We need a mobile hardfacing and gouging workstation for power utilities. The weld overlay on their coal mills' grinding rollers and press rolls wears out. Today one man gouges the old layer off by hand with a carbon, and another lays the new one. They buy by tender, so every figure is checked at handover, and drives and bearings must be reorderable from catalogues. Plan on 100 sets a year.

The customer turns the roll and we work along it. I want at least 900 mm of stroke for each process, on roll crowns 700 to 800 mm above the floor, with everything inside a 2 m long bay. Changing from removing to laying mustn't mean taking tooling off. Moves along the roll should reach 2.5 m/min and repeat within 0.5 mm. It burns 13 and 16 mm jointed carbons, fed at 400 mm/min or more, and flux-cored wire of 2.4 to 3.2 mm at 6 m/min or more. Output is 1250 A at 44 V from 380 V three-phase, in dusty halls of up to 40 °C with 6 bar air. Two people must be able to wheel it about, so keep the whole set under 220 kg. Nothing may sink onto the roll when the power fails, and the operator must be able to stop arc, air and motion from a distance. The tender wants an IEC 60974-1 test report for the power source.

Parts and assembly should stay under 10,000 euros a set. We have a general machine shop with sheet metal, welding and coating. Foundries, moulders, extruders, forges, gear cutters, heat treaters and electronics assemblers are all within a day's drive.

---

**What the roll asks for**

1. **Loads.** I allow 14 kg for two heads with their rod, 5 kg for hanging leads and hoses, 5 kg for the lifting arm and 11 kg for the carriage. The lift carries 24 kg (235 N), the travel axis 35 kg (343 N). The arc adds almost no force. Grit, heat and stray current are the harder loads.

2. **A beam on two posts, not a boom.** A boom of 80 x 40 x 4 aluminium box with 24 kg at 900 mm sags 235 × 900³ / (3 × 69,000 × 711,000) = 1.2 mm, and needs ballast. The same box across 1340 mm between posts sags 0.35 mm at mid-span under 343 N. The beam is 1500 mm long, on a stand of standard 40 x 80 profile with castors.

3. **Both processes stay mounted.** One clamp with exchangeable heads would be lighter, but breaks the rule on taking tooling off. A gouging head and a wire head therefore share one cross rod, 442 mm apart. Each has 1000 mm of stroke, but the band both can reach is only 558 mm. Beyond it, the stand is rolled along. For 900 mm of roll that is 342 mm, less the 391 × sin 15° = 100 mm by which the swivel under 4 brings the carbon's point nearer. The gantry then needs 1.7 + 0.24 = 1.94 m. The 6 cm left are too few to count on with hoses and leads hung on, so closer heads on a longer beam must be worked out.

4. **Lift range.** With 72 mm of carbon showing, its point stands 118 mm above the torch's tip. The 100 mm range of crowns and this offset need 218 mm. I give 350 mm: the torch tip covers 501 to 851 mm above the floor, the carbon's point 619 to 969 mm. While gouging a roll longer than about 430 mm the idle torch would hang into it, so the cross rod is first swivelled 15° on its stub, which brings both tips level.

**Running true in grit**

5. **Rollers on round rods.** Recirculating ball rails dislike gouging dust. Sealed U-groove rollers run on hardened 10 mm rods, held in the track's edges by rolled-down lips. One extrusion makes beam and arm, so one die serves both.

6. **Overhang.** Heads and leads hang about 290 mm ahead of the beam, the arm 142 mm and the carriage about 55 mm: 186 × 0.29 + 49 × 0.14 + 108 × 0.055 = 67 N m. The rods are 89 mm apart, so two rollers at each share about 750 N sideways. The travel rollers therefore have two rows of balls. The lower pair sits on a hinged bracket with a jack screw, which sets preload and opens for cleaning. Keeper discs behind the beam hold the carriage on meanwhile.

7. **Rack and pinion.** Spatter would burn a belt, and a long screw would lie open to grit. Both axes use module 1.5 racks and 20-tooth pinions. Made to drawing, they couldn't be reordered, so they keep to catalogue sizes: racks of 15 x 20 mm and pinions 15 mm wide. Shims under each drive set the backlash.

**Four drives and a missing brake**

8. **Travel.** Accelerating 35 kg at 1 m/s² takes 35 N, plus cable drag. A 1.2 N m stepper with a 10:1 planetary gives 12 N m at standstill before losses. I rate it at half that, 6 N m or 400 N at the 15 mm pitch radius. At 3 m/min the motor turns at 318 rpm.

9. **Lift.** The load puts 235 × 0.015 = 3.5 N m on the pinion. Through a 10:1 planetary, 0.35 N m would reach an unpowered stepper and turn it, so it would need a brake. A self-locking 50:1 worm alone would save it, but can creep under vibration, so the motor must also get a spring-applied brake, at the cost of wiring and room. Only 29 mm are free between the motor and the guide roller above it, and all 19 cores of the carriage's cable are taken, so both have to be worked out. The worm stays as a second hold, and leaves the brake only 3.5 / 50 = 0.07 N m. It is rated at 660 N. At both ends of travel the track still extends at least 13 mm past the guide rollers' axes.

10. **Wire.** A toothed vee roll at 60 rpm, meeting the wire at 18.9 mm radius, feeds 7.1 m/min. Its rated 8 N m equals 424 N there, so the roll slips before the motor stalls.

11. **Carbon.** A small stepper and 50:1 worm feed about 500 mm/min at 13.1 mm radius. Rated 3 N m equals 229 N. A 13 mm carbon sinks deeper into the vee, so the drive sits in 3.5 mm slots and moves forward for it.

12. **Pressure.** On both heads a 190 N spring acts at 40 mm and the idler at 30 mm, giving about 255 N. A cam lifts the idler for loading and leaves the setting alone.

**Keeping 1250 A where it belongs**

13. **Two insulating barriers.** Laminate hubs, guides and necks and ceramic idler balls separate roll, torch and barrel from shells and motors. The cross rod is 25 mm phenolic laminate, which insulates the heads from the frame. A steel rod would need insulated clamps. The carbon head's 9 kg with leads, about 220 mm from the clamp's edge, stresses the rod to 13 MPa. It also sags about 2 mm, a steady offset that is set out when aiming.

14. **Contact at the carbon.** A sprung copper shoe presses either carbon against two copper bushes. Four 3 mm jets in a turnable collar blow behind the arc.

15. **Inverter.** A 50 Hz transformer of this power would use up the mass limit alone. Two 20 kHz bridges feed two 30 kVA transformers for 55 kW. With efficiency times power factor at 0.73, the mains current is 115 A, so the breaker is 160 A. Each heat sink has 80 × 2 × 70 × 280 mm = 3.1 m² of fin. A baffle forces the fan's air through them.

16. **Stopping.** The stop button, the radio handset's stop relay and the key switch lie in series ahead of drives, air valve and arc relay. Restarting needs the key.

**Making 100 sets**

- Stand: sawn and drilled 6063 profile. Brace plates are laser-cut and bent.
- Carriage body: sand-cast A356 with drafted pockets, then milled. A die-casting tool wouldn't pay.
- Shells, clamps and brackets: milled 6061, with pocket corners to suit the cutters.
- Racks, pinions and guide rods: catalogue parts of C45 and hardened shaft steel. Here the rods are only cut to length, the racks cut, drilled and tapped, and the pinions cut from their hubs, bored and keyed.
- Feed rolls: hardened 42CrMo4.
- Carriage covers and cabinets: laser-cut or punched DC01, bent and powder-coated.
- Source handles: moulded PA6-GF30. At 200 a year their mould pays back slowly.
- Bought: motors, reducers, rollers, bearings, castors, power modules, transformers, switchgear, screen and radio.

**Assembly, leads and service**

1. Bolt up the stand with its slot nuts inside. Lay the rods in the tracks, roll the lips down, screw on the racks and mount the beam.
2. Build the carriage on the bench with shims under its drives, hang it, fit rollers and keepers and close the bracket. Both drives have screws that face the beam, so changing the shims of either means taking the carriage off again.
3. Fit arm, guide rollers and covers, then the heads on their rod.
4. Build source and control box. One 19-core cable runs to a junction board in the carriage; short leads go on to motors and end switches. Head leads have slack for the full lift. Welding leads and air hoses are laid on site.
5. For service, the collar unscrews to free a burnt nozzle, and the box's back draws out on long leads.

**Check against the brief**

- Stroke 900 mm: met, 1000 mm between the stops for each head and about 990 mm between the end switches.
- Crowns 700 to 800 mm: met by both heads for rolls up to about 570 mm in diameter, but a long roll can be gouged only with the cross rod swivelled. Missed for thicker rolls, which meet the front rail when their crown is at 700 mm; the rail's place waits for the buyer's largest roll.
- 2 m bay: missed when both processes must cover 900 mm of roll, as the stand is then rolled along and leaves just 6 cm for hoses and leads. Met only with the power source parked behind the stand and the stand left in one place. The gantry sweeps about 1.7 m; a source at its side makes it just over 2 m.
- No tooling change: met within the 558 mm band; on a long roll the rod is swivelled by hand between the processes.
- 2.5 m/min: met, 3 m/min.
- Repeat within 0.5 mm: to be tested. A full step is 0.05 mm, but the drives run open loop.
- Carbon 400 mm/min, wire 6 m/min: met at about 500 mm/min and 7.1 m/min. Grip on each size is to be tested.
- 1250 A at 44 V in 40 °C: to be tested. I estimate 78 °C at the hotter sink without filter mats, against thermostats that open at 85 °C. The mats may add 7 K at most, so the fan must be chosen to suit them. The uncooled torch and the laminate neck by the hot barrel need the same test.
- Dusty halls: missed by the power source and the control box, which lack filter mats. Mats and fan have to be matched first, within those 7 K.
- 380 V and 6 bar: met by the ratings of the bought parts; the pressure left at the jets in full flow is to be tested.
- Under 220 kg: not shown. About 105 kg of power source, 30 kg of stand, 11 kg of beam, 35 kg travelling on it and 15 kg of control box make 196 kg, without the source's inner cables and mains cord. These must be added and the set weighed; if it comes out too heavy, the source's steel cabinet must be lightened.
- No sinking: missed. The self-locking worm holds the lift alone and can creep under vibration. Once the brake has its room and wiring, both are to be tested under vibration.
- Remote stop: missed. Button and handset cut arc, air and motion, but one stuck contact could defeat their single-channel chain. It must become a monitored two-channel chain, with a handset receiver to match, which has to be worked out and needs a safety assessment.
- IEC 60974-1: to be tested.
- Catalogue drives and bearings: met for motors, reducers, rollers and bearings, and for racks, pinions and guide rods, which are only cut, drilled and bored here. Whether a worn rod can be driven out endways from under its rolled lips, and a new one in, is to be tried.
- 10,000 euros: not costed; quotes must be added up before release. The shared extrusion and open-loop drives serve it.

The main weak spot is reach. An upright torch stands only 12 mm ahead of the base, so a roll under it with its crown at 700 mm can be about 570 mm in diameter before it meets the front rail. That rail must move back to suit the buyer's largest roll, which may cost the stand stiffness. Racks and rods also have no bellows and need wiping, and the power source and control box have no dust filters and need blowing out. Filter mats must cover both intakes against conductive gouging dust, and be in place for the heat test, which must take in the fanless control box.

Not yet in the model that follows:

- Holding up its release: lift brake, two-channel stop, head spacing and beam length, front rail, filter mats with a fan to suit.

design.py (build123d, millimetres) builds the pieces and their assembly, and ends with product, the parts list, where each made piece names the folder of its shop programs. Its other words: bodies: what moves as one, the first standing still; joins: how the copies of a body hold; joints: a tree, each at 0 in the pose drawn; stops: copies that meet at the end of a range; couples: gears, screws, belts and cables; followers: pushed along until they touch; springs: their two ends; cables: drawn only; order: each copy with the way it comes from, and how far; show: about six seconds of the product at work; yearly: how many are made in a year; spec: the ratings, loads, sizes and flows of such a product; drives: what moves each axis; tools: tool points with their payload. Part 1 of 5:

FILE: design.py
"""Hardfacing and gouging workstation: gantry, two heads, control box and power source."""
from contextlib import contextmanager
from functools import cache
from math import acos, asin, atan2, cos, degrees, hypot, pi, radians, sin, sqrt, tan
from typing import NamedTuple

from build123d import *


X, Y, Z, CUT = Vector(1, 0, 0), Vector(0, 1, 0), Vector(0, 0, 1), Mode.SUBTRACT
PITCH = {3: 0.5, 4: 0.7, 5: 0.8, 6: 1, 8: 1.25, 10: 1.5, 12: 1.75, 16: 2}
CLEAR = {3: 3.4, 4: 4.5, 5: 5.5, 6: 6.6, 8: 9, 12: 13}
FINE = 1.5  # pitch of the torch and collar threads
TAPPING_PILOT = 3.3  # for 4.2 tapping screws
PIN_FIT = 0.03  # by which a pressed dowel's hole is reamed under size
SOCKET_THREAD, BUTTON_THREAD, PANEL_FLAT, PANEL_PLAY = 28, 22, 1, 0.3  # barrels that pass a panel have two flats


def grid(us, vs):
    return [(u, v) for u in us for v in vs]


def both(size):
    return -size, size


# Stand: 40 x 80 profile with 8 mm slots
PROFILE_W, PROFILE_H, PROFILE_WALL, PROFILE_R, CORE_D = 80, 40, 1.8, 3, 6.8
SLOT_W, SLOT_LIP, SLOT_ROOM, SLOT_ROOM_DEPTH, SLOT_DEPTH, SLOT_X = 8.2, 2.5, 20, 8.4, 13.4, 20
STAND_W, STAND_H, CASTER_H = 1500, 1300, 85
STAND_D = 650
BASE_Z, BASE_TOP = CASTER_H + PROFILE_H / 2, CASTER_H + PROFILE_H
POST_X, RAIL_L, POST_L = (STAND_W - PROFILE_W) / 2, STAND_W - 2 * PROFILE_W, STAND_H - BASE_TOP
RAIL_Y, MIDDLE_Z, CORE_TAP = (STAND_D - PROFILE_W) / 2, 700, 24
BRACE_RUN, PLATE_T, PLATE_LEGS, PLATE_EDGE = 165, 4, (95, 40), 12
BRACKET_L, BRACKET_W, BRACKET_T, BRACKET_HOLE = 78, 38, 4.5, 55
WHEEL_D, WHEEL_W, CASTER_TRAIL, CASTER_INSET = 65, 24, 26, 15

# Track: an 80 x 40 x 4 box with a guide rib on each edge
TRACK_BOX, TRACK_W, TRACK_H, TRACK_WALL = 80, 100, 40, 4
TRACK_SLOT_X, TRACK_SLOT_W, TRACK_LIP, TRACK_ROOM, TRACK_SLOT_DEPTH, TRACK_LINE = 30, 6.2, 3, 11, 9.2, -33
GUIDE_D, GUIDE_X, CHANNEL_W = 10, 44.5, 19
SEAT_LIP, SEAT_LIP_H, SEAT_SPLAY = 1.5, 2, 10  # the lips beside a rod, and their angle before they are rolled shut
BEAM_L, ARM_L = 1500, 600
BEAM_Y, BEAM_Z = -(PROFILE_H + TRACK_H) / 2, STAND_H - TRACK_W / 2
MODULE, TEETH, PINION_W, BACKLASH = 1.5, 20, 15, 0.1
PINION_R, TOOTH_PITCH = MODULE * TEETH / 2, pi * MODULE
RACK_W, RACK_H, RACK_X, RACK_SEAT, RACK_BORE = 15, 20, 38, 9, 7.5
BEAM_RACK_L, BEAM_RACK_SCREWS = 1300, [(k + 0.5) * 35 * TOOTH_PITCH for k in range(-4, 4)]  # each through a tooth
ARM_RACK_L, ARM_RACK_SCREWS, ARM_RACK_Z = 400, [(k + 0.5) * 25 * TOOTH_PITCH for k in range(-2, 2)], 1215
MESH = RACK_H - MODULE + PINION_R  # from a track's face to its pinion's axis
SPACER_D, SPACER_L, AXLE_BORE = 11.5, 4, 8.2
SHIM = 1  # under each drive: made up in tenths until the pinion runs free along its whole rack
X_TRAVEL, Z_UP, Z_DOWN = 1000, 150, 200


class Roller(NamedTuple):
    d: float
    w: float
    root: float
    bore: float
    ring: float

    @property
    def x(self):
        """From the track's middle."""
        return GUIDE_X + GUIDE_D / 2 + self.root


X_ROLLER, Z_ROLLER = Roller(35, 15.9, 15.65, 12, 17), Roller(30, 14, 13.2, 8, 12.5)  # track rollers LFR5201-10 and SG25
SLEEVE_FLANGE, KEEPER_D, KEEPER_T, KEEPER_BOSS = 3, 43, 6, 15
THICK_WASHER = (8.4, 21, 4)  # DIN 7349, over the bore of each lower roller

# Carriage; x is measured from its middle
CARRIAGE_X, CARRIAGE_Z, CARRIAGE_W, CARRIAGE_H = -38, 1225, 248, 310
COVER_T, COVER_GAP, COVER_LIP, END_T = 1.5, 52, 10, 8
BODY_BACK, BODY_T, BODY_POCKET, CAST_DRAFT = -82, 16, 9, 3
BODY_FRONT, BODY_W, BODY_H = BODY_BACK - BODY_T, CARRIAGE_W - 2 * COVER_T, CARRIAGE_H - 2 * END_T
BODY_POCKETS = ((-28, 108, 1236, 1278), (-34, 44, 1092, 1184), (80, 108, 1092, 1146), (-108, -80, 1092, 1130))
X_DRIVE_X, X_DRIVE_Y = -79, BEAM_Y - TRACK_H / 2 - MESH
SHELF_Z, SHELF_T, SHELF_W, SHELF_SCREW_X = 1256, 12, 86, 38
WINDOWS = ((64, 1141, 1276), (38, 1260, 1304))  # width, bottom and top of the room for the travel drive
Z_DRIVE_FOOT = 30  # from the lift reducer's axis
Z_DRIVE_X, Z_DRIVE_Y, Z_DRIVE_Z, Z_DRIVE_SCREWS = 64, BODY_FRONT - SHIM - Z_DRIVE_FOOT, 1190, grid((8, 42), both(24))
ARM_Y, ARM_Z = Z_DRIVE_Y - MESH - TRACK_H / 2, 1252
ARM_FRONT, ARM_BACK = ARM_Y - TRACK_H / 2, ARM_Y + TRACK_H / 2
X_ROLLER_X, Z_ROLLER_Z, ECCENTRIC, PRELOAD = 100, 110, 0.5, 0.04
STUD_D, STUD_L, STUD_SPIGOT = 20, BEAM_Y - X_ROLLER.w / 2 - SLEEVE_FLANGE - BODY_BACK, (12, 3)
POST_D, ROLLER_POST_L, POST_SPIGOT = 22, BODY_FRONT - ARM_Y - Z_ROLLER.w / 2, (14, 5)
STOP_X, STOP_T, STOP_FOOT, STOP_TIP, STOP_L, STOP_SCREWS, STOP_HEAD = -39.5, 14, 44, 12, 62, both(13), 10
BEAM_STOP_X = (X_TRAVEL + CARRIAGE_W + STOP_HEAD) / 2
ARM_STOPS = (CARRIAGE_Z - Z_UP - (STOP_TIP + STOP_HEAD) / 2, CARRIAGE_Z + Z_DOWN + (STOP_TIP + STOP_HEAD) / 2)
END_SCREWS, COVER_SCREWS, COVER_SIDE_Z = (-90, 0, 90), (65, 112), 82
GUARD_BACK, GUARD_Z, GUARD_SKIRT, GUARD_SCREWS, GUARD_GAP = 8.5, (1304, 1346, 1366), 1268, grid(both(75), [1357]), 4
SWITCH, SWITCH_FOOT, SWITCH_SCREWS, SWITCH_GAP, FLAG_H = (18, 36), (14, 11), grid(both(5.25), [30]), 3, 6  # end switch, and the screw's head that it senses
X_SWITCH_Z, X_SWITCH_WAY = BEAM_Z + TRACK_SLOT_X - SWITCH[0] / 2, (-45, 1325)
Z_SWITCH_Y, Z_FLAG_X = ARM_BACK + FLAG_H + SWITCH_GAP, STOP_X + (STOP_T + SWITCH[0]) / 2
X_FLAGS, Z_FLAGS = both(X_TRAVEL / 2), (CARRIAGE_Z - Z_UP, CARRIAGE_Z + Z_DOWN)  # each is sensed from about 5 mm before its stop
CLIP_H, CLIP_SCREW, CLIP_T, CLIP_X = 9, 11, 1.5, 100
SOCKET_AT, LEAD_AT, LEAD_HOLE = (-98, -150), (BODY_FRONT - CLIP_H, 1358), 12
HINGE_Y, HINGE_Z, HINGE_W, HINGE_PIN, HINGE_SCREWS, HINGE_FOOT, HINGE_LOCK_X = -72, 1182, 40, 6, ((-11, 17), (11, 17)), 8, 12
FLIP_FRONT, FLIP_BACK, FLIP_TAIL, FLIP_EAR, JACK_Z = 10, BEAM_Y - X_ROLLER.w / 2 - SLEEVE_FLANGE - HINGE_Y, 64, 12, -52  # from the hinge
FLIP_OPEN = degrees(asin((HINGE_Y - BODY_BACK) / hypot(FLIP_FRONT, FLIP_TAIL)) + atan2(FLIP_FRONT, FLIP_TAIL))
BOARD_T, BOARD_EDGE, STANDOFF_L = 1.6, 4, 8
JUNCTION_SIZE, JUNCTION_AT = (72, 76), (0, 1324)
JUNCTION_PLUGS = {"travel": (-16, -24), "lift": (16, -24), "in": (0, -8), "head in": (0, 8), "carbon": (-16, 24), "wire": (16, 24),
                  "ends in": (-25, 8), "travel end": (-26.75, -8), "lift end": (25, -8)}


class Motor(NamedTuple):
    side: float
    length: float
    cap: float
    rear: float
    bolts: float
    screw: int
    pilot: float
    shaft: float
    hub: float


class Shaft(NamedTuple):
    d: float
    shoulder: float
    key: float
    key_l: float
    sunk: float
    keyway_to: float


class Planetary(NamedTuple):
    motor: Motor
    d: float
    length: float
    pilot: float
    bolts: list
    screw: int
    shaft: Shaft
    reach: float
    seat: float


class Worm(NamedTuple):
    motor: Motor
    width: float
    across: tuple
    along: tuple
    centres: float
    bolts: list
    screw: int
    shaft: Shaft
    reach: float
    seat: float


# Steppers with the faces of NEMA 17, 23 and 34, and their reducers
NEMA17, NEMA23, NEMA34 = Motor(42, 60, 7, 14, 31, 3, 22, 5, 11), Motor(57, 56, 6, 12, 47.14, 4, 38.1, 8, 14), Motor(86, 66, 9, 15, 69.6, 5, 73, 14, 24)
SHAFT, WIRE_SHAFT = Shaft(12, 15, 4, 12, 2.5, 7.8), Shaft(16, 20, 5, 16, 3, 10.3)  # keys DIN 6885
MOTOR_SHAFT_L, FLANGE_T = 18, 12
MOTOR_KEYS, MOTOR_KEY_Z = {NEMA23: (3, 1.2), NEMA34: (5, 2)}, (4, 16)  # width and stand of the DIN 6885 keys that these motors come with
MOTOR_FLAT, MOTOR_FLAT_Z, FLAT_PLAY = 0.5, 2, 0.1  # the flat on a NEMA 17's D shaft: its depth, its start, and the play that takes up the loose plate's offset
INPUT_START, INPUT_PLAY, INPUT_ROOM = 2.5, 0.03, 3  # a reducer's input hub: from the motor's face, its play on a keyed shaft, and its room in a loose plate
FACE_TAP, INPUT_PLATE, INPUT_SCREWS = 4.5, (62, 6), grid(both(25.5), both(14))  # a NEMA 17 is tapped in its face, and takes its reducer's loose plate
ROLL_W, SHELL_W, FEED_PILOT = 20, 44, 30
HUB_END, ADAPTER_T, ADAPTER_SCREWS, WIRE_GEAR_CIRCLE = 2, 12, grid(both(14), both(22)), 70
HUB_L, CORNER_HOLE = ROLL_W + 2 * HUB_END, 2  # a milled keyway's corners are drilled out
BOND_LINE = 0.12  # of epoxy round a feed roll's hub; it takes up the scatter of the broached and hardened hole
X_GEAR = Planetary(NEMA23, 56, 55, 38, grid(both(23.57), both(23.57)), 5, SHAFT, BEAM_Z + RACK_X - PINION_W / 2 - SHELF_Z, PINION_W - 0.5)
Z_GEAR = Worm(NEMA23, 50, (-Z_DRIVE_FOOT, 47), (-35, 45), 25, [], 5, SHAFT, Z_DRIVE_X - RACK_X - PINION_W / 2, PINION_W - 0.5)
WIRE_GEAR = Planetary(NEMA34, 90, 50, 60, grid(*[both(WIRE_GEAR_CIRCLE / sqrt(8))] * 2), 6, WIRE_SHAFT, ADAPTER_T + (SHELL_W - HUB_L) / 2, HUB_L - 0.5)  # face of a size 80 planetary
CARBON_GEAR = Worm(NEMA17, 42, (-41, 28), (-26, 40), -20, grid(both(12), both(20)), 5, SHAFT, (SHELL_W - HUB_L) / 2, HUB_L - 0.5)

# Cross clamp and cross rod
STUB_Z, ROD_Z, ROD_Y, ROD_D, ROD_ENDS = 1210, 1123, -275, 25, (-300, 184)
STUB_PLATE, STUB_PLATE_T, STUB_D, STUB_SEAT, STUB_L, STUB_SCREWS = (78, 80), 12, 22, 6, 80, grid(both(TRACK_SLOT_X), both(30))
STUB_FLANGE, STUB_BOLTS = 44, grid(both(11.5), both(11.5))
CLAMP_W, CLAMP_TOP, CLAMP_BACK, CLAMP_GAP, JAW_FOOT = 54, 1240, -240, 1, 1180
CAP_H, CAP_T, CAP_SCREWS = 66, 18, grid(both(12), both(23))
CLAMP_FRONT, JAW_SCREWS = ROD_Y - CLAMP_GAP - CAP_T, grid((-279, -255), both(20))


class Shell(NamedTuple):
    top: float
    bottom: float
    drive: float
    room: float
    electrode: float
    gear: tuple
    bolts: list
    slide: float = 0


# Heads: origin on the cross rod; "ahead" is the distance toward the work's side
WIRE_X, CARBON_X, CARBON_TILT = 163, -279, 24
ELECTRODE_AHEAD, DRIVE_AHEAD, SHELL_FLOOR, SHELL_COVER_T = 62, 42, 14, 2
WIRE_D, CARBON_D, WIRE_ENDS, CARBON_ENDS = 3.2, 16, (-424, 171), (-360, 400)
DRIVE_SLIDE = 3.5  # the carbon's drive sits in slots: at their rear ends for a 16 carbon, at their front ends for a 13, which then lies on the bushes too
WIRE_SHELL, CARBON_SHELL = Shell(117, -68, 23, 34, WIRE_D, WIRE_GEAR, ADAPTER_SCREWS), Shell(50, -100, -10, 27, CARBON_D, CARBON_GEAR, CARBON_GEAR.bolts, DRIVE_SLIDE)
IDLER_D, IDLER_W, IDLER_RING, PIVOT_D = 22, 7, 12.5, 8  # bearing 608
LEVER_T, LEVER_FRONT, LEVER_BACK, LEVER_TAIL, LEVER_ENDS, LEVER_IDLER, LEVER_SPRING, LEVER_SWING = 14, 26, -8, 4, (-55, 58), 30, -40, 3
LEVER_X = -(IDLER_W + LEVER_T) / 2 - SPACER_L
LEVER_FLOOR = LEVER_X + LEVER_T / 2 + 0.2
# The lever's spring gives 190 N, and so 255 N on the electrode and 200 N on 2.4 wire; its set screw stands flush. The shoe's gives 50 N, and 35 N on a 13 carbon.
LEVER_SPRING_SIZE, SHOE_SPRING_SIZE, SPRING_FOOT = (9.5, 1.9, 30), (10, 1.2, 22), -14  # outside, wire and fitted length
SPRING_SCREW = (12, 10)  # the lever's spring goes in through its thread
CAM_AT, CAM_D, CAM_THROW, CAM_L, CAM_AXLE = (-1.5, 53), 17, 4.5, 17.5, (6, 25, 9.5)  # release cam, from the lever's pivot, and its shoulder screw
CAM_HANDLE, CAM_WASHER, CAM_ROOM, LEVER_HEAD = (40, 6.8), 0.7, 1.5, (-12, 38)
CAM_PAST = degrees(asin(CAM_ROOM / CAM_THROW))
GUIDE_TUBE, INLET_L, OUTLET_L, GUIDE_GAP, INLET_MOUTH = (6, 4), 104, 63, 15, 5.4
TORCH_THREAD, TORCH_THREAD_L, TUBE_THREAD, TUBE_THREAD_L, TORCH_BORE = 14, 15, 12, 15, 5
INSULATOR_THREAD, INSULATOR_FLANGE = (20, 12), (24, 4)
TORCH_NECK_D, TORCH_NECK_L, LUG_BLOCK, TORCH_LUG_Z = 20, 41, 28, -21
TORCH_TUBE_D, TORCH_TUBE_L, HOLDER_D, HOLDER_L, TIP_D, TIP_L, TIP_THREAD = 18, 165, 21, 125, 9, 19, 8
NECK_D, NECK_L, NECK_BORE, NECK_TOP, NECK_FOOT = 30, 55, 17, (26, 20), (28, 18)
NECK_POCKET = (6.1, 2.5)  # for the set screws' tips
CARBON_WAY, INLET_BUSH, INLET_FLANGE = 19, (22, 10), (26, 3)  # the carbon touches no metal of its shell
BARREL_D, BARREL_L, BARREL_BORE, BARREL_FLAT, BARREL_THREAD = 42, 119, 16.5, 18, (36, 18)
BUSH_D, BUSH_L, BUSH_GAP, BUSH_FIT = 19, 24, 38, 0.04  # the wearing contacts, one on each side of the shoe
BLOCK_W, BLOCK_Z, BLOCK_Y = 76, (-117, -23), (-4, 38)  # from the barrel's top and axis
SHOE_W, SHOE_L, SHOE_HEAD, SHOE_R, SHOE_RAMP, SHOE_Z, BLOCK_SCREWS = 13, 34, (19, 8), 5.5, (20, 14), -61, (-35, -87)
SHOE_IN, SHOE_OUT, SHOE_PLAY, SHOE_FLOOR = 4.5, 1.5, 0.1, 12  # its travel from a 16 carbon, and its spring's seat from the barrel's axis
BRAID_D, BRAIDS, BRAID_LUG = 5, both(11), (13, 2.5, 16)  # 16 mm2 each; a lug's reach, palm and height
AIR_X, AIR_Y, AIR_Z, AIR_FEEDS, AIR_FEED_D = 27, 28, -103, grid(both(5.2), [12.5]), 4.5
CROSS_WAY_D, CROSS_PLUG = 6.8, (8, 8.5)  # drilled right through, so that a deburring tool reaches each crossing, and plugged at both ends
LUG_Y, LUG_Z = 8, -70
COLLAR_D, COLLAR_L, COLLAR_RING, LOCK_RING_L, PLENUM = 40, 37, (35, 12), 7, (33, 31)
JET_D, JET_R, JET_ANGLES = 3, 14.7, (45, 75, 105, 135)
NOZZLE_D, NOZZLE_L = 24, 46
NOZZLE_SPIGOT, NOZZLE_WAIST, NOZZLE_FLANGE = (20, 14), 22, (26, 4)

# Control box: origin under the middle of its front
BOX_AT, BOX_W, BOX_H, BOX_FRONT_H, BOX_T, BOX_FLANGE, FOOT_H = (611, -561), 352, 465, 404, 1.5, 18, 3
BOX_D, SLOPE_D = 220, 150
SLOPE, SLOPE_L = degrees(atan2(BOX_H - BOX_FRONT_H, SLOPE_D)), hypot(BOX_H - BOX_FRONT_H, SLOPE_D)
SCREEN, SCREEN_BODY, SCREEN_AT, SCREEN_SCREWS = (204, 136), (176, 120), 76, grid(both(96), both(50))
BUTTON_X, BUTTON_AT, HANDLE_X, HANDLE_Y = 148, 95, 85, 196
HOOD_W, HOOD_Y = 220, (6, 118, 151)
HOOD_HINGE, HOOD_HINGE_L, HOOD_LEAF, HOOD_SCREWS = (156, 3), 180, 17, grid((-70, 0, 70), [10])
HANDLE_H, HANDLE_T = 45, 22
HOOD_REST = (HANDLE_Y - HANDLE_T / 2 - HOOD_HINGE[0], HANDLE_H - HOOD_HINGE[1])  # the handle's edge, on which the open hood lies
HOOD_OPEN = degrees(atan2(*HOOD_REST) + acos((BOX_T - HOOD_HINGE[1]) / hypot(*HOOD_REST)))
BACK_SCREWS = grid((-150, 0, 150), (10, BOX_H - 10))
BOX_SOCKET, BOX_SENSE, BOX_VENTS = (100, 62), (36, 70), grid((60, 110, 160), range(120, 241, 15))
LINK_SOCKET, VALVE_AT, VALVE_LEAD, BOX_EARTH, SHELL_EARTH, ANTENNA_AT = (120, 410), (-60, 300), (-60, 410), (60, 410), (130, 400), (10, 410)
PENDANT_AT, MAGNET, MAGNETS_AT = (52, 192), (40, 8), (56, 176)
PENDANT, BOOT_W, BOOTS, BOOT_GROOVES = (40, 64, 216), 68, (28, 146), (168, 186)
CHASSIS_W, CHASSIS_Z, CHASSIS_T, CHASSIS_GAP, CHASSIS_SCREWS = 320, (24, 386), 4, 12, grid(both(152), (34, 376))
CONTROL_SIZE, CONTROL_AT = (170, 110), (-62, 228)
CONTROL_PLUGS = {**{f"driver {k + 1}": (-60 + 40 * k, -46) for k in range(4)}, "supply": (-66, 46), "stop": (-46, 46), "valve": (-26, 46), "screen": (18, 46), "radio": (42, 46), "source": (66, 46), "sense": (-72, -20), "ends": (72, -20)}
DIN_Z, DIN_X, DIN_SCREWS = 335, (-145, 45), (-138, 38)  # rail EN 60715 35 x 7.5


class Unit(NamedTuple):
    w: float
    h: float
    d: float

    @property
    def ears(self):
        return [(0, v) for v in both(self.h / 2 + 6)]

    @property
    def feet(self):
        return grid(both(self.w / 2 - 12), both(self.h / 2 + 6))


DRIVER, SUPPLY, FILTER, RECEIVER, VALVE = Unit(34, 100, 76), Unit(110, 195, 32), Unit(44, 60, 34), Unit(50, 80, 32), Unit(60, 90, 50)  # a DM556 driver's ears are 112 apart
DRIVERS_AT, SUPPLY_AT, FILTER_AT, RECEIVER_AT = [(x, 96) for x in (-124, -80, -36, 8)], (88, 140), (72, 312), (124, 312)
DIN_UNITS = {"Box breaker": (-108, Unit(36, 80, 66)), "Contactor": (-62, Unit(45, 78, 76)), "Logic supply": (-6, Unit(53, 90, 55)), "Arc transducer": (27.5, Unit(12, 90, 60))}

# Power source: origin on the floor under the middle of its front
SOURCE_AT, SOURCE_W, SOURCE_D, SOURCE_TOP = (995, -275), 366, 815, 810
PANEL_T, SIDE_T, BASE_T, END_FLANGE, SIDE_START, TRAY_FLANGE, BASE_FLANGE, TRAY_INSET = 1.5, 1.2, 3, 45, 22, 24, 40, 3.5
END_W, SOURCE_FLOOR, DECK_Z = SOURCE_W - 2 * SIDE_T, CASTER_H + BASE_T, 625
TRAY_W, TRAY_Y = END_W - 2 * PANEL_T, 14
TRAY_SCREW_Z, SIDE_SCREW_Y = (CASTER_H + 16, DECK_Z - 14), (34, SOURCE_D - 34)
SIDE_SCREWS = grid(SIDE_SCREW_Y, (130, 540, 772))
LID_FLANGE, LID_PLAY, LID_SCREW_Z, WALL_TOP = 18, 0.3, SOURCE_TOP - 10.5, SOURCE_TOP - 2 * PANEL_T  # the lid laps over all four walls
FRONT_LOUVRE, FRONT_LOUVRES = (316, 20, 10), [(0, z) for z in (*range(140, 246, 35), *range(425, 566, 35))]
SIDE_LOUVRE, SIDE_LOUVRES = (100, 12, 5), grid((135, 275), range(310, 611, 20))
FASCIA, FASCIA_Z, FASCIA_WINDOW, FASCIA_SCREWS = (330, 160), 710, (290, 130), grid(both(156), both(70))
METERS, METER_HOLE, KNOBS, LAMP, ROCKERS, ROCKER_HOLE = ((-100, 30), (-2, 30)), (76, 39), ((-100, -41), (-6, -41)), (86, 28), ((72, -46), (113, -46)), (12.9, 19.2)
TICKS, TICK_R = range(-45, 226, 27), (16, 23)
OUTLET_Z, TERMINAL_X = 335, 76
TERMINAL_PALM, TERMINAL_BOLTS = (10, 22, 70), (34, 58)  # thickness, width and end of the tail that takes the lugs
GRIP, GRIP_END, GRIP_Y, GRIP_EYE = (262, 30, 58), 24, 24, (36, 25, 41)
GRIP_WALL, GRIP_DRAFT, INSERTS, INSERT_HOLE = 3.5, 1, grid(both(112), [-7]), (7, 12.5)
BEARER = (340, 25, 10)  # flat bar under each handle
SOURCE_CASTERS = grid(both(140), (60, SOURCE_D - 60))
SINK_X, SINK_Y, SINK_L, SINK_H, SINK_BASE, SINK_SCREWS = 85, 560, 280, 280, 12, both(110)
FIN_L, FIN_T, FIN_PITCH, FINS = 70, 0.7, 3.5, 80  # 3.1 m2 a sink
BAFFLE_Y, BAFFLE_T, BAFFLE_GAP, BAFFLE_SCREWS = SINK_Y + SINK_L / 2, 2, 1, (40, 240)
POWER_MODULE, RECTIFIER, BLEEDER, GATE_DRIVER, THERMOSTAT = Unit(62, 80, 30), Unit(54, 80, 30), Unit(30, 50, 16), Unit(30, 60, 26), Unit(18, 18, 14)
MODULE_BASE, MODULE_HOLES = (106, 3), grid(both(24), both(46.5))  # length, thickness and holes of the standard 62 mm module's base
SINK_TAP, SINK_DRILL = 8.2, 9.6  # the drill's point stays clear of the fins
SINK_COLUMN, DIODE_ROWS, IGBT_ROWS, TOP_ROW = 70, (210, 90), (162, 56), 244
THERMOSTAT_ROW = {-1: sum(IGBT_ROWS) / 2, 1: sum(DIODE_ROWS) / 2}  # amid the four modules that it guards
IGBT_TERMINALS, CAPACITOR, CAPACITOR_TAB = (-28, 0, 28), Unit(35, 57.5, 50), 1  # output, minus and plus of a 62 mm module
SINK_UNITS = {-1: [("IGBT module", POWER_MODULE, grid(IGBT_ROWS, both(SINK_COLUMN))), ("Gate driver", GATE_DRIVER, grid(IGBT_ROWS, [0])), ("Thermostat", THERMOSTAT, [(THERMOSTAT_ROW[-1], 0)]),
                   ("Rectifier", RECTIFIER, [(TOP_ROW, SINK_COLUMN)]), ("Bleed resistor", BLEEDER, [(TOP_ROW, -SINK_COLUMN)])],
              1: [("Diode module", POWER_MODULE, grid(DIODE_ROWS, both(SINK_COLUMN))), ("Thermostat", THERMOSTAT, [(THERMOSTAT_ROW[1], 0)])]}  # on the left and the right sink
TRANSFORMER, CHOKE, TRANSFORMERS_AT, CHOKE_AT, WINDING_FOOT = Unit(130, 130, 170), Unit(190, 100, 190), ((-85, 335), (85, 335)), (0, 170), 10
FAN, FAN_Z, FAN_SCREWS = (280, 80), 248, grid(both(125), both(125))
GRILLE_SLOT, GRILLE = (80, 8), [(x, z) for x, z in grid((-86, 0, 86), range(-126, 127, 12)) if not x or abs(z) < 105]
BREAKER, BREAKER_AT, MAINS_AT, MAINS_THREAD, REMOTE_AT = Unit(92, 110, 68), (70, 712), (-100, 712), 50, (-20, 712)
SOURCE_EARTH, BASE_EARTH, HEAVY_LUG = (-145, 660), (166, 780), (27, 8.5, 2)  # a 16 mm2 lug's reach, barrel and palm
AUXILIARY, FUSES, BOARD_SUPPLY, TRANSDUCER, BLOCKER = Unit(150, 150, 72), Unit(36, 50, 50), Unit(50, 90, 36), Unit(36, 70, 34), Unit(60, 70, 48)
BLOCKERS_AT = ((-105, 520), (-25, 520))  # under the deck
DECK_UNITS = {"Shunt amplifier": ((-95, 400), TRANSDUCER), "Voltage transducer": ((-45, 400), TRANSDUCER), "Auxiliary transformer": ((85, 400), AUXILIARY), "Outlet fuse": ((45, 540), FUSES),
              "Fuse holder": ((140, 540), FUSES), "Board supply": ((125, 200), BOARD_SUPPLY), "Remote interface": ((-125, 200), RECEIVER)}
INVERTER_PLUGS = {"supply": (55, 50), "enable": (36, 50), "fan": (18, 50), "gate 1": (-55, 50), "gate 2": (-30, 50), "current": (-58, 36), "voltage": (-41, 36), "heat 1": (-24, 36), "heat 2": (-9, 36),
                  "remote": (16, 36), "meters": (-50, -50), "knobs": (-20, -50), "switches": (30, -50)}
INVERTER_SIZE, INVERTER_AT, DECK_WAYS = (150, 120), (0, 190), ((-150, 640), (-150, 330), (158, 720), (105, 585))


def board_holes(size, at=(0, 0)):
    """At the corners, and in the middle of a long side."""
    return grid(*([middle + side for side in (*both(length / 2 - BOARD_EDGE), *[0] * (length > 140))] for middle, length in zip(at, size)))


def fixings(unit):
    return MODULE_HOLES if unit is POWER_MODULE else unit.feet if unit is AUXILIARY else unit.ears


def idler_ahead(shell):
    return ELECTRODE_AHEAD + (shell.electrode + IDLER_D) / 2


def shell_front(shell):
    return idler_ahead(shell) + 17


def cam_axis(shell):
    return CAM_AT[0] - idler_ahead(shell), shell.drive - LEVER_IDLER + CAM_AT[1]


def shell_screws(shell):
    return [(-12, shell.top - 8), (-12, shell.bottom + 8), (8 - shell_front(shell), shell.top - 8)]


# Features that many pieces share

def on(at, way, x=None):
    return Location(Plane(Vector(at), x_dir=x, z_dir=way))


def block(xs, ys, zs, mode=Mode.ADD):
    with Locations(tuple(sum(span) / 2 for span in (xs, ys, zs))):
        Box(*(abs(b - a) for a, b in (xs, ys, zs)), mode=mode)


def rounds(points, way, d, length, mode=Mode.ADD):
    with Locations(*[on(p, way) for p in points]):
        Cylinder(d / 2, length, align=(Align.CENTER, Align.CENTER, Align.MIN), mode=mode)


def holes(points, way, d, depth):
    rounds(points, way, d, depth, CUT)


def tapped(points, way, d, depth, pitch=None):
    """Blind tapped holes, drilled three pitches deeper."""
    pitch = pitch or PITCH[d]
    holes(points, way, d, depth)
    holes(points, way, round(d - pitch, 1), depth + 3 * pitch)


def counterbored(points, way, d, depth, seat):
    holes(points, way, CLEAR[d], depth)
    holes(points, way, {5: 10, 6: 11}[d], seat)


def countersunk(points, d, depth):
    """For ISO 10642 heads that come from below."""
    hole, head = CLEAR[d] / 2, 1.13 * d
    add([Pos(*p) * turned((0, 0), (head, 0), (hole, head - hole), (hole, depth), (0, depth)) for p in points], mode=CUT)


def keyed_holes(frames, thread, depth, radius=0):
    """For a barrel with its flats; a milled one has round corners."""
    for plane in map(Plane, frames):
        with BuildSketch(plane) as hole:
            Circle((thread + PANEL_PLAY) / 2)
            Rectangle(2 * thread, thread - 2 * PANEL_FLAT + PANEL_PLAY, mode=Mode.INTERSECT)
            if radius:
                fillet(hole.edges().filter_by(GeomType.LINE).vertices(), radius)
        extrude(hole.sketch, depth, dir=plane.z_dir, mode=CUT)


def outline(points, plane=Plane.XY):
    """A face within corners (u, v), or (u, v, radius) where one is round."""
    with BuildSketch(plane) as sketch:
        Polygon(*[p[:2] for p in points], align=None)
        for u, v, radius in (p for p in points if len(p) == 3):
            fillet(sketch.vertices().sort_by_distance((u, v, 0))[0], radius)
    return sketch.sketch


def prism(points, plane, span, mode=Mode.ADD):
    extrude(outline(points, plane.offset(span[0])), span[1] - span[0], dir=plane.z_dir, mode=mode)


def oblong(us, vs, radius):
    return [(us[0], vs[0], radius), (us[1], vs[0], radius), (us[1], vs[1], radius), (us[0], vs[1], radius)]


def turned(*profile):
    """A round piece from its (radius, z) outline."""
    with BuildPart() as piece:
        revolve(outline(profile, Plane.XZ), Axis.Z)
    return piece.part


def ring(bore, d, length):
    return turned((bore / 2, 0), (d / 2, 0), (d / 2, length), (bore / 2, length))


def hexagon(flats, span, mode=Mode.ADD):
    prism([(flats / sqrt(3) * cos(k * pi / 3), flats / sqrt(3) * sin(k * pi / 3)) for k in range(6)], Plane.XY, span, mode)


def folded(points, thickness, plane, span):
    """Sheet along a line through its middle, bent at one thickness' radius."""
    with BuildSketch(plane.offset(span[0])) as sketch:
        with BuildLine():
            FilletPolyline(*points, radius=1.5 * thickness)
        trace(line_width=thickness)
    extrude(sketch.sketch, span[1] - span[0], dir=plane.z_dir)


def louvres(places, size, thickness):
    """Hoods that rise along each place's z and open toward its -y."""
    length, width, height = size
    with BuildPart() as hood:
        prism([(-width / 2, 0), (width / 2, 0), (-width / 2, height)], Plane.YZ, both(length / 2))
        prism([(-length / 2, 0), (length / 2, 0), (length / 2 - height, height), (height - length / 2, height)], Plane.XZ, both(width / 2), Mode.INTERSECT)
    add([p * hood.part for p in places])
    add([p * Pos(0, 0, -thickness) * hood.part for p in places], mode=CUT)


ALONG_Y = Plane((0, 0, 0), x_dir=Z, z_dir=Y)  # sketches in (z, x)


# Stand

def slot(face, along, inward, half):
    """A slot's corners in a section, from those of its left half (across, depth)."""
    corners = [*half, *[(-u, depth) for u, depth in reversed(half)]]
    return [(face[0] + along[0] * u + inward[0] * depth, face[1] + along[1] * u + inward[1] * depth) for u, depth in corners]


def profile_section():
    """Outline and voids of the stand's profile."""
    w, h = PROFILE_W / 2, PROFILE_H / 2
    root = SLOT_ROOM / 2 - (SLOT_DEPTH - SLOT_ROOM_DEPTH)
    half = [(-SLOT_W / 2, 0), (-SLOT_W / 2, SLOT_LIP), (-SLOT_ROOM / 2, SLOT_LIP), (-SLOT_ROOM / 2, SLOT_ROOM_DEPTH), (-root, SLOT_DEPTH)]
    side = [(-w, -h, PROFILE_R), *slot((-SLOT_X, -h), (1, 0), (0, 1), half), *slot((SLOT_X, -h), (1, 0), (0, 1), half), (w, -h, PROFILE_R), *slot((w, 0), (0, 1), (-1, 0), half)]
    near, far = SLOT_ROOM / 2 + PROFILE_WALL, h - PROFILE_WALL
    corners = [oblong((sx * (SLOT_X + near), sx * (SLOT_X + far)), (sy * near, sy * far), 1.5) for sx, sy in grid((-1, 1), (-1, 1))]
    flank = [(SLOT_X - near, -far), (SLOT_X - near, -SLOT_ROOM / 2), (SLOT_DEPTH, -root), (SLOT_DEPTH, root), (SLOT_X - near, SLOT_ROOM / 2), (SLOT_X - near, far)]
    return side + [(-p[0], -p[1], *p[2:]) for p in side], [*corners, flank + [(-u, -v) for u, v in flank]]


def profile(span):
    edge, voids = profile_section()
    prism(edge, Plane.XY, span)
    for void in voids:
        prism(void, Plane.XY, span, CUT)
    holes([(x, 0, span[0]) for x in both(SLOT_X)], Z, CORE_D, span[1] - span[0])


BASE_END_BOLTS = [y + x for y in (-RAIL_Y, 0, RAIL_Y) for x in both(SLOT_X)]
POST_RAIL_BOLTS = [MIDDLE_Z - BASE_TOP + x for x in both(SLOT_X)]
POST_BEAM_BOLTS = grid(both(SLOT_X), [BEAM_Z - BASE_TOP + x for x in both(TRACK_SLOT_X)])
BRACE_L, HEAD_WAY, HEAD_SEAT = BRACE_RUN * sqrt(2), 11, 14
HEAD_BORE, HEAD_DEPTH = 18, PROFILE_W / 2 + SLOT_DEPTH  # an end bolt bears on the core next to the rail


def make_base_end():
    with BuildPart() as end:
        profile(both(STAND_D / 2))
        holes([(-PROFILE_W / 2, 0, z) for z in BASE_END_BOLTS], X, CLEAR[8], PROFILE_W)
        holes([(x, -PROFILE_H / 2, 0) for x in both(SLOT_X)], Y, CLEAR[8], PROFILE_H)
        holes([(PROFILE_W / 2, 0, z) for z in BASE_END_BOLTS], -X, HEAD_BORE, HEAD_DEPTH)
        holes([(x, -PROFILE_H / 2, 0) for x in both(SLOT_X)], Y, HEAD_SEAT, SLOT_DEPTH)
    return end.part


def make_rail():
    with BuildPart() as rail:
        profile(both(RAIL_L / 2))
        for end in (-1, 1):
            holes([(x, 0, end * RAIL_L / 2) for x in both(SLOT_X)], -end * Z, 8, CORE_TAP)
    return rail.part


def make_post():
    with BuildPart() as post:
        profile((0, POST_L))
        holes([(x, 0, 0) for x in both(SLOT_X)], Z, 8, CORE_TAP)
        holes([(-PROFILE_W / 2, 0, z) for z in POST_RAIL_BOLTS], X, CLEAR[8], PROFILE_W)
        holes([(x, -PROFILE_H / 2, z) for x, z in POST_BEAM_BOLTS], Y, CLEAR[6], PROFILE_H)
        holes([(PROFILE_W / 2, 0, z) for z in POST_RAIL_BOLTS], -X, HEAD_BORE, HEAD_DEPTH)
        for side in (-1, 1):
            holes([(x, side * PROFILE_H / 2, z) for x, z in POST_BEAM_BOLTS], -side * Y, HEAD_WAY, SLOT_ROOM_DEPTH / 2)
    return post.part


def make_brace():
    h, half = PROFILE_H / 2, BRACE_L / 2
    with BuildPart() as brace:
        profile(both(half))
        prism([(-h - 1, -half - 1), (h + 1, PROFILE_H + 1 - half), (h + 1, half - PROFILE_H - 1), (-h - 1, half + 1)], Plane.YZ, both(PROFILE_W), Mode.INTERSECT)
    return brace.part


def plate_screws():
    """Where the brace plate's holes meet the profiles, and which way they face; its long leg lies along +y."""
    long, short = (leg - PLATE_EDGE for leg in PLATE_LEGS)
    slant = Vector(0, -1, 1).normalized()
    return [[(Vector(x, long, 0), Z) for x in both(SLOT_X)], [(X * x + slant * short, Vector(0, 1, 1).normalized()) for x in both(SLOT_X)]]


def make_brace_plate():
    (long, short), half, lean = PLATE_LEGS, PLATE_T / 2, sqrt(0.5)
    with BuildPart() as plate:
        folded([(long, half), (half * tan(pi / 8), half), ((half - short) * lean, (half + short) * lean)], PLATE_T, Plane.YZ, both(PROFILE_W / 2 - 1))
        for leg in plate_screws():
            holes([at for at, _ in leg], leg[0][1], CLEAR[8], PLATE_T)
    return plate.part


def make_corner_bracket():
    t, leg = BRACKET_T, BRACKET_L
    with BuildPart() as bracket:
        prism([(0, 0), (leg, 0), (leg, t), (t, leg), (0, leg)], Plane.XY, both(BRACKET_W / 2))
        block((t, leg), (t, leg), both(BRACKET_W / 2 - 3), CUT)
        holes([(BRACKET_HOLE, 0, 0)], Y, CLEAR[8], t)
        holes([(0, BRACKET_HOLE, 0)], X, CLEAR[8], t)
    return bracket.part


def make_slot_nut(d, width, lip, thickness):
    with BuildPart() as nut:
        block(both(d + 1), both(width / 2), (-lip - thickness, -lip))
        chamfer(nut.edges().filter_by(Axis.X).group_by(Axis.Z)[0], 1.2)
        holes([(0, 0, 0)], -Z, d, lip + thickness)
    return nut.part


def make_slot_cover():
    with BuildPart() as cover:
        prism([(-SLOT_W / 2, -SLOT_LIP), (-5, -SLOT_LIP), (-3.6, -5), (-2.8, -5), (-2.8, 0), (2.8, 0), (2.8, -5), (3.6, -5), (5, -SLOT_LIP),
               (SLOT_W / 2, -SLOT_LIP), (SLOT_W / 2, 0), (6, 0), (6, 1.2), (-6, 1.2), (-6, 0), (-SLOT_W / 2, 0)], Plane.YZ, both(RAIL_L / 2 - 1))
    return cover.part


def make_caster_fork(stem, stem_l, brake):
    axle, inner = WHEEL_D / 2 - CASTER_H, WHEEL_W / 2 + 0.5
    with BuildPart() as fork:
        prism([(-24, -10), (-20, -22), (CASTER_TRAIL - 12, axle - 12, 9), (CASTER_TRAIL + 14, axle - 8, 9), (30, -10)], Plane.XZ, both(inner + 3))
        block((-30, 50), both(inner), (-CASTER_H, -14), CUT)
        rounds([(0, 0, 0)], -Z, 54, 12)
        rounds([(0, 0, 0)], Z, stem, stem_l)
        rounds([(CASTER_TRAIL, -inner - 7, axle)], Y, 8, 2 * inner + 14)
        for side in (-1, 1):
            rounds([(CASTER_TRAIL, side * (inner + 3), axle)], side * Y, 15, 4)
        if brake:
            prism([(24, -10), (62, -12), (96, -42), (70, -42), (58, -22), (24, -16)], Plane.XZ, both(inner))
    return fork.part


def make_caster_wheel():
    return turned((4.05, -WHEEL_W / 2), (WHEEL_D / 2, -WHEEL_W / 2, 5), (WHEEL_D / 2, WHEEL_W / 2, 5), (4.05, WHEEL_W / 2))


# Tracks, racks and rollers

def track_section():
    """Outline and hollow of the track, without the seats of its rods; the rack's face is -y."""
    w, h, c = TRACK_W / 2, TRACK_H / 2, CHANNEL_W / 2
    half = [(-TRACK_SLOT_W / 2, 0), (-TRACK_SLOT_W / 2, TRACK_LIP), (-TRACK_ROOM / 2, TRACK_LIP), (-TRACK_ROOM / 2, TRACK_SLOT_DEPTH)]
    rib = [(w, -h, 1.5), (w, -c), (GUIDE_X, -c), (GUIDE_X, c), (w, c), (w, h, 1.5)]
    edge = [(TRACK_LINE - 0.8, -h), (TRACK_LINE, -h + 0.6), (TRACK_LINE + 0.8, -h), *rib,
            *[p for x in (TRACK_SLOT_X, -TRACK_SLOT_X) for p in slot((x, h), (-1, 0), (0, -1), half)], *[(-p[0], -p[1], *p[2:]) for p in rib]]
    u, v = TRACK_BOX / 2 - TRACK_WALL, h - TRACK_WALL
    boss_u, boss_v = TRACK_SLOT_X - TRACK_ROOM / 2 - 3, h - TRACK_SLOT_DEPTH - 3
    flank = [(u - 4, -v), (u - 4, -v + 10, 2), (u, -v + 12), (u, boss_v, 2), (boss_u, boss_v, 2), (boss_u, v, 2)]
    return edge, flank + [(-p[0], *p[1:]) for p in reversed(flank)]


def track(length, screws, rolled):
    """As extruded, each seat is a splayed U that takes its rod from the side; the lips are then rolled down on it."""
    (edge, hollow), r, splay = track_section(), GUIDE_D / 2, radians(SEAT_SPLAY)
    flank = lambda x: r / cos(splay) + x * tan(splay)
    prism(edge, Plane.XY, both(length / 2))
    prism(hollow, Plane.XY, both(length / 2), CUT)
    with BuildSketch(Plane.XY.offset(-length / 2)) as lips:
        with Locations((GUIDE_X, 0)):
            Rectangle(SEAT_LIP_H, 2 * (flank(SEAT_LIP_H / 2) + SEAT_LIP), align=(Align.MIN, Align.CENTER))
            if rolled:
                Circle(r + SEAT_LIP, mode=Mode.INTERSECT)
    extrude(lips.sketch + mirror(lips.sketch, Plane.YZ, mode=Mode.PRIVATE), length, dir=Z)
    holes([(x, 0, -length / 2) for x in both(GUIDE_X)], Z, GUIDE_D, length)
    if not rolled:
        mouth = [(GUIDE_X + x, flank(x)) for x in (-r * sin(splay), SEAT_LIP_H)]
        for side in (-1, 1):
            prism([(side * x, y) for x, y in mouth] + [(side * x, -y) for x, y in reversed(mouth)], Plane.XY, both(length / 2), CUT)
    tapped([(RACK_X, -TRACK_H / 2, z) for z in screws], Y, 4, 9)


ARM_RACK_TAPS, ARM_STOP_TAPS = [ARM_Z - ARM_RACK_Z - z for z in ARM_RACK_SCREWS], [ARM_Z - z for z in ARM_STOPS]


def make_beam(rolled=True):
    with BuildPart() as beam:
        track(BEAM_L, BEAM_RACK_SCREWS, rolled)
    return beam.part


def make_arm(rolled=True):
    with BuildPart() as arm:
        track(ARM_L, ARM_RACK_TAPS, rolled)
        holes([(Z_FLAG_X, -TRACK_H / 2, ARM_Z - z) for z in Z_FLAGS], Y, 6, TRACK_WALL)
        tapped([(STOP_X, -TRACK_H / 2, z) for z in ARM_STOP_TAPS], Y, 6, 10)
    return arm.part


def make_guide_rod(length):
    return turned((0, -length / 2), (GUIDE_D / 2, -length / 2), (GUIDE_D / 2, length / 2), (0, length / 2))


def make_beam_rod():
    return make_guide_rod(BEAM_L)


def make_arm_rod():
    return make_guide_rod(ARM_L)


def make_rack(length, screws, stops=()):
    """Teeth up, a gap in the middle."""
    line, slope = RACK_H - MODULE, tan(radians(20))
    gap = [(-TOOTH_PITCH / 4 - MODULE * slope, RACK_H), (-TOOTH_PITCH / 4 + 1.25 * MODULE * slope, line - 1.25 * MODULE)]
    count = int(length / 2 / TOOTH_PITCH + 1)
    teeth = [(k * TOOTH_PITCH + x, z) for k in range(-count, count + 1) for x, z in (*gap, *[(-x, z) for x, z in reversed(gap)])]
    with BuildPart() as rack:
        prism([(teeth[0][0], 0), *teeth, (teeth[-1][0], 0)], Plane.XZ, both(RACK_W / 2))
        block(both(length / 2), both(RACK_W), (-1, RACK_H + 1), Mode.INTERSECT)
        holes([(x, 0, 0) for x in screws], Z, CLEAR[4], RACK_H)
        holes([(x, 0, RACK_SEAT) for x in screws], Z, RACK_BORE, RACK_H)
        if stops:
            holes([(x, 0, 0) for x in stops], Z, 6, RACK_H)
    return rack.part


def make_beam_rack():
    return make_rack(BEAM_RACK_L, BEAM_RACK_SCREWS, both(BEAM_STOP_X))


def make_arm_rack():
    return make_rack(ARM_RACK_L, ARM_RACK_SCREWS)


def keyed_bore(shaft, span):
    holes([(0, 0, span[0])], Z, shaft.d, span[1] - span[0])
    block((0, shaft.keyway_to), both(shaft.key / 2), span, CUT)


def gear_face(module, teeth):
    pitch = module * teeth / 2
    base, root, tip = pitch * cos(radians(20)), pitch - 1.25 * module, pitch + module
    involute = lambda r: tan(acos(base / r)) - acos(base / r)
    half = lambda r: (pi * module / 2 - BACKLASH) / 2 / pitch + involute(pitch) - involute(max(r, base))
    at = lambda r, k, side: (r * cos(2 * pi * k / teeth + side * half(r)), r * sin(2 * pi * k / teeth + side * half(r)))
    start = max(base, root)
    flank = [start + (tip - start) * (i / 5) ** 2 for i in range(6)]
    with BuildSketch() as face:
        with BuildLine():
            for k in range(teeth):
                for side in (-1, 1):
                    if root < base:
                        Line(at(root, k, side), at(base, k, side))
                    Spline(*[at(r, k, side) for r in flank])
                RadiusArc(at(tip, k, -1), at(tip, k, 1), -tip)
                RadiusArc(at(root, k, 1), at(root, k + 1, -1), -root)
        make_face()
    return face.sketch


def make_pinion():
    with BuildPart() as pinion:
        extrude(gear_face(MODULE, TEETH), PINION_W, dir=Z)
        keyed_bore(SHAFT, (0, PINION_W))
    return pinion.part


def make_roller_tyre(roller):
    w, groove, bore, seal = roller.w / 2, GUIDE_D / 2 + 0.05, roller.ring / 2 + 0.02, roller.ring / 2 + 3.5
    with BuildPart() as tyre:
        add(turned((bore, 0.5 - w), (seal, 0.5 - w), (seal, -w), (roller.d / 2, -w, 0.5), (roller.d / 2, w, 0.5), (seal, w), (seal, w - 0.5), (bore, w - 0.5)))
        Torus(roller.root + groove, groove, mode=CUT)
    return tyre.part


def make_roller_sleeve():
    """Takes a travel roller's bore down to its M8 bolt; the roller's face is z = 0."""
    bore, r, flange, end = AXLE_BORE / 2, X_ROLLER.bore / 2 - 0.015, X_ROLLER.ring / 2, X_ROLLER.w - 0.4
    return turned((bore, -SLEEVE_FLANGE), (flange, -SLEEVE_FLANGE), (flange, 0), (r, 0), (r, end - 0.5), (r - 0.5, end), (bore, end))

def make_keeper():
    """Its disc hangs behind the beam, so that the carriage stays on when the lower rollers are slack."""
    bore, boss, r, end = AXLE_BORE / 2, X_ROLLER.ring / 2, KEEPER_D / 2, KEEPER_BOSS + KEEPER_T
    return turned((bore, 0), (boss, 0), (boss, 2), (boss + 3, 5), (boss + 3, KEEPER_BOSS), (r - 0.5, KEEPER_BOSS), (r, KEEPER_BOSS + 0.5), (r, end), (bore, end))


def make_end_switch():
    """Lies on z = 0, from its nose at y = 0 to its lead."""
    (side, length), (foot, high) = SWITCH, SWITCH_FOOT
    with BuildPart() as switch:
        prism([(0, 0), (length, 0), (length, high), (length - foot, high), (length - foot, side, 1), (0, side, 1)], Plane.YZ, both(side / 2))
        holes([(*p, 0) for p in SWITCH_SCREWS], Z, CLEAR[3], high)
    return switch.part


def make_idler_tyre():
    bore = IDLER_RING / 2 + 0.02
    return turned((bore, 0.3), (9, 0.3), (9, 0), (IDLER_D / 2, 0), (IDLER_D / 2, IDLER_W), (9, IDLER_W), (9, IDLER_W - 0.3), (bore, IDLER_W - 0.3))


def make_spacer():
    return ring(AXLE_BORE, SPACER_D, SPACER_L)


def pillar(d, length, spigot, nose):
    """From a spigot below z = 0 to a nose that carries a roller."""
    r = spigot[0] / 2 - 0.02
    return turned((0, -spigot[1] + 0.5), (r - 0.5, -spigot[1] + 0.5), (r, -spigot[1] + 1), (r, 0), (d / 2, 0), (d / 2, length - 4), (nose / 2, length - 1), (nose / 2, length), (0, length))


def make_roller_stud():
    with BuildPart() as stud:
        add(pillar(STUD_D, STUD_L, STUD_SPIGOT, X_ROLLER.ring))
        holes([(0, 0, STUD_L)], -Z, AXLE_BORE, STUD_L + STUD_SPIGOT[1])
    return stud.part


def make_roller_post():
    with BuildPart() as post:
        add(pillar(POST_D, ROLLER_POST_L, POST_SPIGOT, Z_ROLLER.ring + 1))
        tapped([(0, 0, 0.5 - POST_SPIGOT[1])], Z, 8, 18)
        tapped([(ECCENTRIC, 0, ROLLER_POST_L)], -Z, 8, 18)
        holes([(-POST_D / 2, 0, ROLLER_POST_L / 2)], X, 5.1, POST_D)  # for a tommy bar
    return post.part


def make_stop_post():
    """Its tip takes the lift's stalled force from a screw's head on the arm."""
    flank = [(STOP_FOOT / 2, 0), (STOP_FOOT / 2, 18), (STOP_TIP / 2, STOP_L - 8, 8), (STOP_TIP / 2, STOP_L)]
    with BuildPart() as post:
        prism(flank + [(-p[0], *p[1:]) for p in reversed(flank)], Plane.YZ, both(STOP_T / 2))
        tapped([(0, y, 0) for y in STOP_SCREWS], Z, 6, 16)
        tapped([(STOP_T / 2, u, BODY_FRONT - Z_SWITCH_Y - v) for u, v in SWITCH_SCREWS], -X, 3, 7)
    return post.part


# Carriage: its flat pieces stand where they sit, with x from its middle

X_STUDS = [(x, BEAM_Z + X_ROLLER.x) for x in both(X_ROLLER_X)]
Z_POSTS = grid(both(Z_ROLLER.x - PRELOAD), [CARRIAGE_Z + z for z in both(Z_ROLLER_Z)])
SHELF_SCREWS = [(X_DRIVE_X + x, SHELF_Z + SHELF_T / 2) for x in both(SHELF_SCREW_X)]
Z_GEAR_SCREWS = [(Z_DRIVE_X + x, Z_DRIVE_Z + z) for x, z in Z_DRIVE_SCREWS]
STOP_POST_SCREWS = [(STOP_X, CARRIAGE_Z + z) for z in STOP_SCREWS]
BODY_Z, BODY_Y = [CARRIAGE_Z + z for z in both(BODY_H / 2)], (BODY_BACK + BODY_FRONT) / 2


def cast_pockets():
    for x0, x1, z0, z1 in BODY_POCKETS:
        lean = BODY_POCKET * tan(radians(CAST_DRAFT))
        with BuildPart() as pocket:
            loft([outline(oblong((z0 + k, z1 - k), (x0 + k, x1 - k), 9 - k), ALONG_Y.offset(BODY_FRONT + depth)) for k, depth in ((-lean, -BODY_POCKET), (lean, BODY_POCKET))])
            fillet(pocket.faces().sort_by(Axis.Y)[-1].edges(), 3)
        add(pocket.part, mode=CUT)


def make_carriage_body(cast=True):
    back, front = (lambda points: [(x, BODY_BACK, z) for x, z in points]), (lambda points: [(x, BODY_FRONT, z) for x, z in points])
    with BuildPart() as body:
        block(both(BODY_W / 2), (BODY_FRONT, BODY_BACK), BODY_Z)
        if cast:
            cast_pockets()
        for width, z0, z1 in WINDOWS:
            prism(oblong((z0, z1), (X_DRIVE_X - width / 2, X_DRIVE_X + width / 2), 6.5), ALONG_Y, (BODY_FRONT, BODY_BACK), CUT)
        holes(back(X_STUDS), -Y, 8, BODY_T)
        holes(back(X_STUDS), -Y, *STUD_SPIGOT)
        holes(front(Z_POSTS), Y, CLEAR[8], BODY_T)
        holes(front(Z_POSTS), Y, *POST_SPIGOT)
        holes(back(SHELF_SCREWS + Z_GEAR_SCREWS), -Y, CLEAR[5], BODY_T)
        holes(back(STOP_POST_SCREWS), -Y, CLEAR[6], BODY_T)
        holes(back([X_SWITCH_WAY]), -Y, CLEAR[8], BODY_T)
        tapped(back(GUARD_SCREWS), -Y, 4, 8)
        tapped(front([(CLIP_X, LEAD_AT[1] - CLIP_SCREW)]), Y, 4, 8)
        holes(back([(x, HINGE_Z + z) for x, z in HINGE_SCREWS]), -Y, 5, BODY_T)
        tapped(front(board_holes(JUNCTION_SIZE, JUNCTION_AT)), Y, 3, 8)
        for z, way in zip(BODY_Z, (Z, -Z)):
            tapped([(x, BODY_Y, z) for x in END_SCREWS], way, 5, 10)
        for side in (-1, 1):
            tapped([(side * BODY_W / 2, BODY_Y, CARRIAGE_Z + z) for z in both(COVER_SIDE_Z)], -side * X, 3, 7.5)
    return body.part


END_FRONT = ARM_FRONT + COVER_T
COVER_TAPS = [side * x for side, x in grid((-1, 1), COVER_SCREWS)]


def make_end_plate(socket):
    w, gap, rack = BODY_W / 2, COVER_GAP + COVER_T + 0.5, RACK_X - RACK_W / 2 - 6
    with BuildPart() as plate:
        prism([(-w, BODY_BACK), (-w, END_FRONT, 3), (-gap, END_FRONT, 3), (-gap, ARM_BACK + 8, 6.5), (rack, ARM_BACK + 8), (rack, ARM_BACK + RACK_H + 5, 6.5),
               (gap, ARM_BACK + RACK_H + 5, 6.5), (gap, END_FRONT, 3), (w, END_FRONT, 3), (w, BODY_BACK)], Plane.XY, (0, END_T))
        holes([(x, BODY_Y, 0) for x in END_SCREWS], Z, CLEAR[5], END_T)
        tapped([(x, END_FRONT, END_T / 2) for x in COVER_TAPS], Y, 3, 7.5)
        if socket:
            keyed_holes([Pos(*SOCKET_AT)], SOCKET_THREAD, END_T, 6.2)
    return plate.part


def make_top_plate():
    return make_end_plate(True)


def make_bottom_plate():
    return make_end_plate(False)


def make_cover(side):
    outer, inner, front = side * (CARRIAGE_W - COVER_T) / 2, side * (COVER_GAP + COVER_T / 2), ARM_FRONT + COVER_T / 2
    with BuildPart() as cover:
        folded([(inner, ARM_FRONT + COVER_LIP), (inner, front), (outer, front), (outer, BODY_BACK)], COVER_T, Plane.XY, [CARRIAGE_Z + z for z in both(CARRIAGE_H / 2)])
        for back, zs in ((GUARD_BACK, GUARD_Z[:2]), (BEAM_Y - TRACK_H / 2 - GUARD_GAP, (BEAM_Z - TRACK_W / 2, BEAM_Z + RACK_X - RACK_W / 2 - GUARD_GAP))):
            block((side * BODY_W / 2, side * CARRIAGE_W / 2), (BODY_BACK, back), zs)  # cheeks that keep fingers from pinion and rollers
        holes([(side * x, ARM_FRONT, CARRIAGE_Z + z) for x, z in grid(COVER_SCREWS, both((CARRIAGE_H - END_T) / 2))], Y, CLEAR[3], COVER_T)
        holes([(side * BODY_W / 2, BODY_Y, CARRIAGE_Z + z) for z in both(COVER_SIDE_Z)], side * X, CLEAR[3], COVER_T)
        if side > 0:
            holes([(BODY_W / 2, *LEAD_AT)], X, LEAD_HOLE, COVER_T)
    return cover.part


def make_left_cover():
    return make_cover(-1)


def make_right_cover():
    return make_cover(1)


def make_roller_guard():
    (_, roof, high), t = GUARD_Z, COVER_T / 2
    with BuildPart() as guard:
        folded([(BODY_BACK + t, high), (BODY_BACK + t, roof - t), (GUARD_BACK - t, roof - t), (GUARD_BACK - t, GUARD_SKIRT)], COVER_T, Plane.YZ, both(BODY_W / 2 - 0.4))
        holes([(x, BODY_BACK, z) for x, z in GUARD_SCREWS], Y, CLEAR[4], COVER_T)
        holes([(u, GUARD_BACK, X_SWITCH_Z + v) for u, v in SWITCH_SCREWS], -Y, CLEAR[3], COVER_T)
    return guard.part


def make_lead_clip(bore):
    """Its eye lies along x."""
    with BuildPart() as clip:
        block(both(5), (-CLIP_SCREW - 5, CLIP_T), (0, CLIP_T))
        block(both(5), both(CLIP_T), (0, CLIP_H))
        rounds([(-5, 0, CLIP_H)], X, bore + 2 * CLIP_T, 10)
        holes([(-5, 0, CLIP_H)], X, bore, 10)
        holes([(0, -CLIP_SCREW, 0)], Z, CLEAR[4], CLIP_T)
    return clip.part


def make_motor_shelf():
    w, tongue, shoulder = SHELF_W / 2, NEMA23.side / 2, BODY_FRONT - SHIM - X_DRIVE_Y
    with BuildPart() as shelf:
        prism([(-w, -tongue - 2, 4), (w, -tongue - 2, 4), (w, shoulder), (tongue, shoulder, 3.2), (tongue, tongue, 2), (-tongue, tongue, 2), (-tongue, shoulder, 3.2), (-w, shoulder)], Plane.XY, (0, SHELF_T))
        holes([(0, 0, 0)], Z, X_GEAR.pilot, SHELF_T)
        holes([(*p, 0) for p in X_GEAR.bolts], Z, CLEAR[5], SHELF_T)
        tapped([(x, shoulder, SHELF_T / 2) for x in both(SHELF_SCREW_X)], -Y, 5, 15)
    return shelf.part
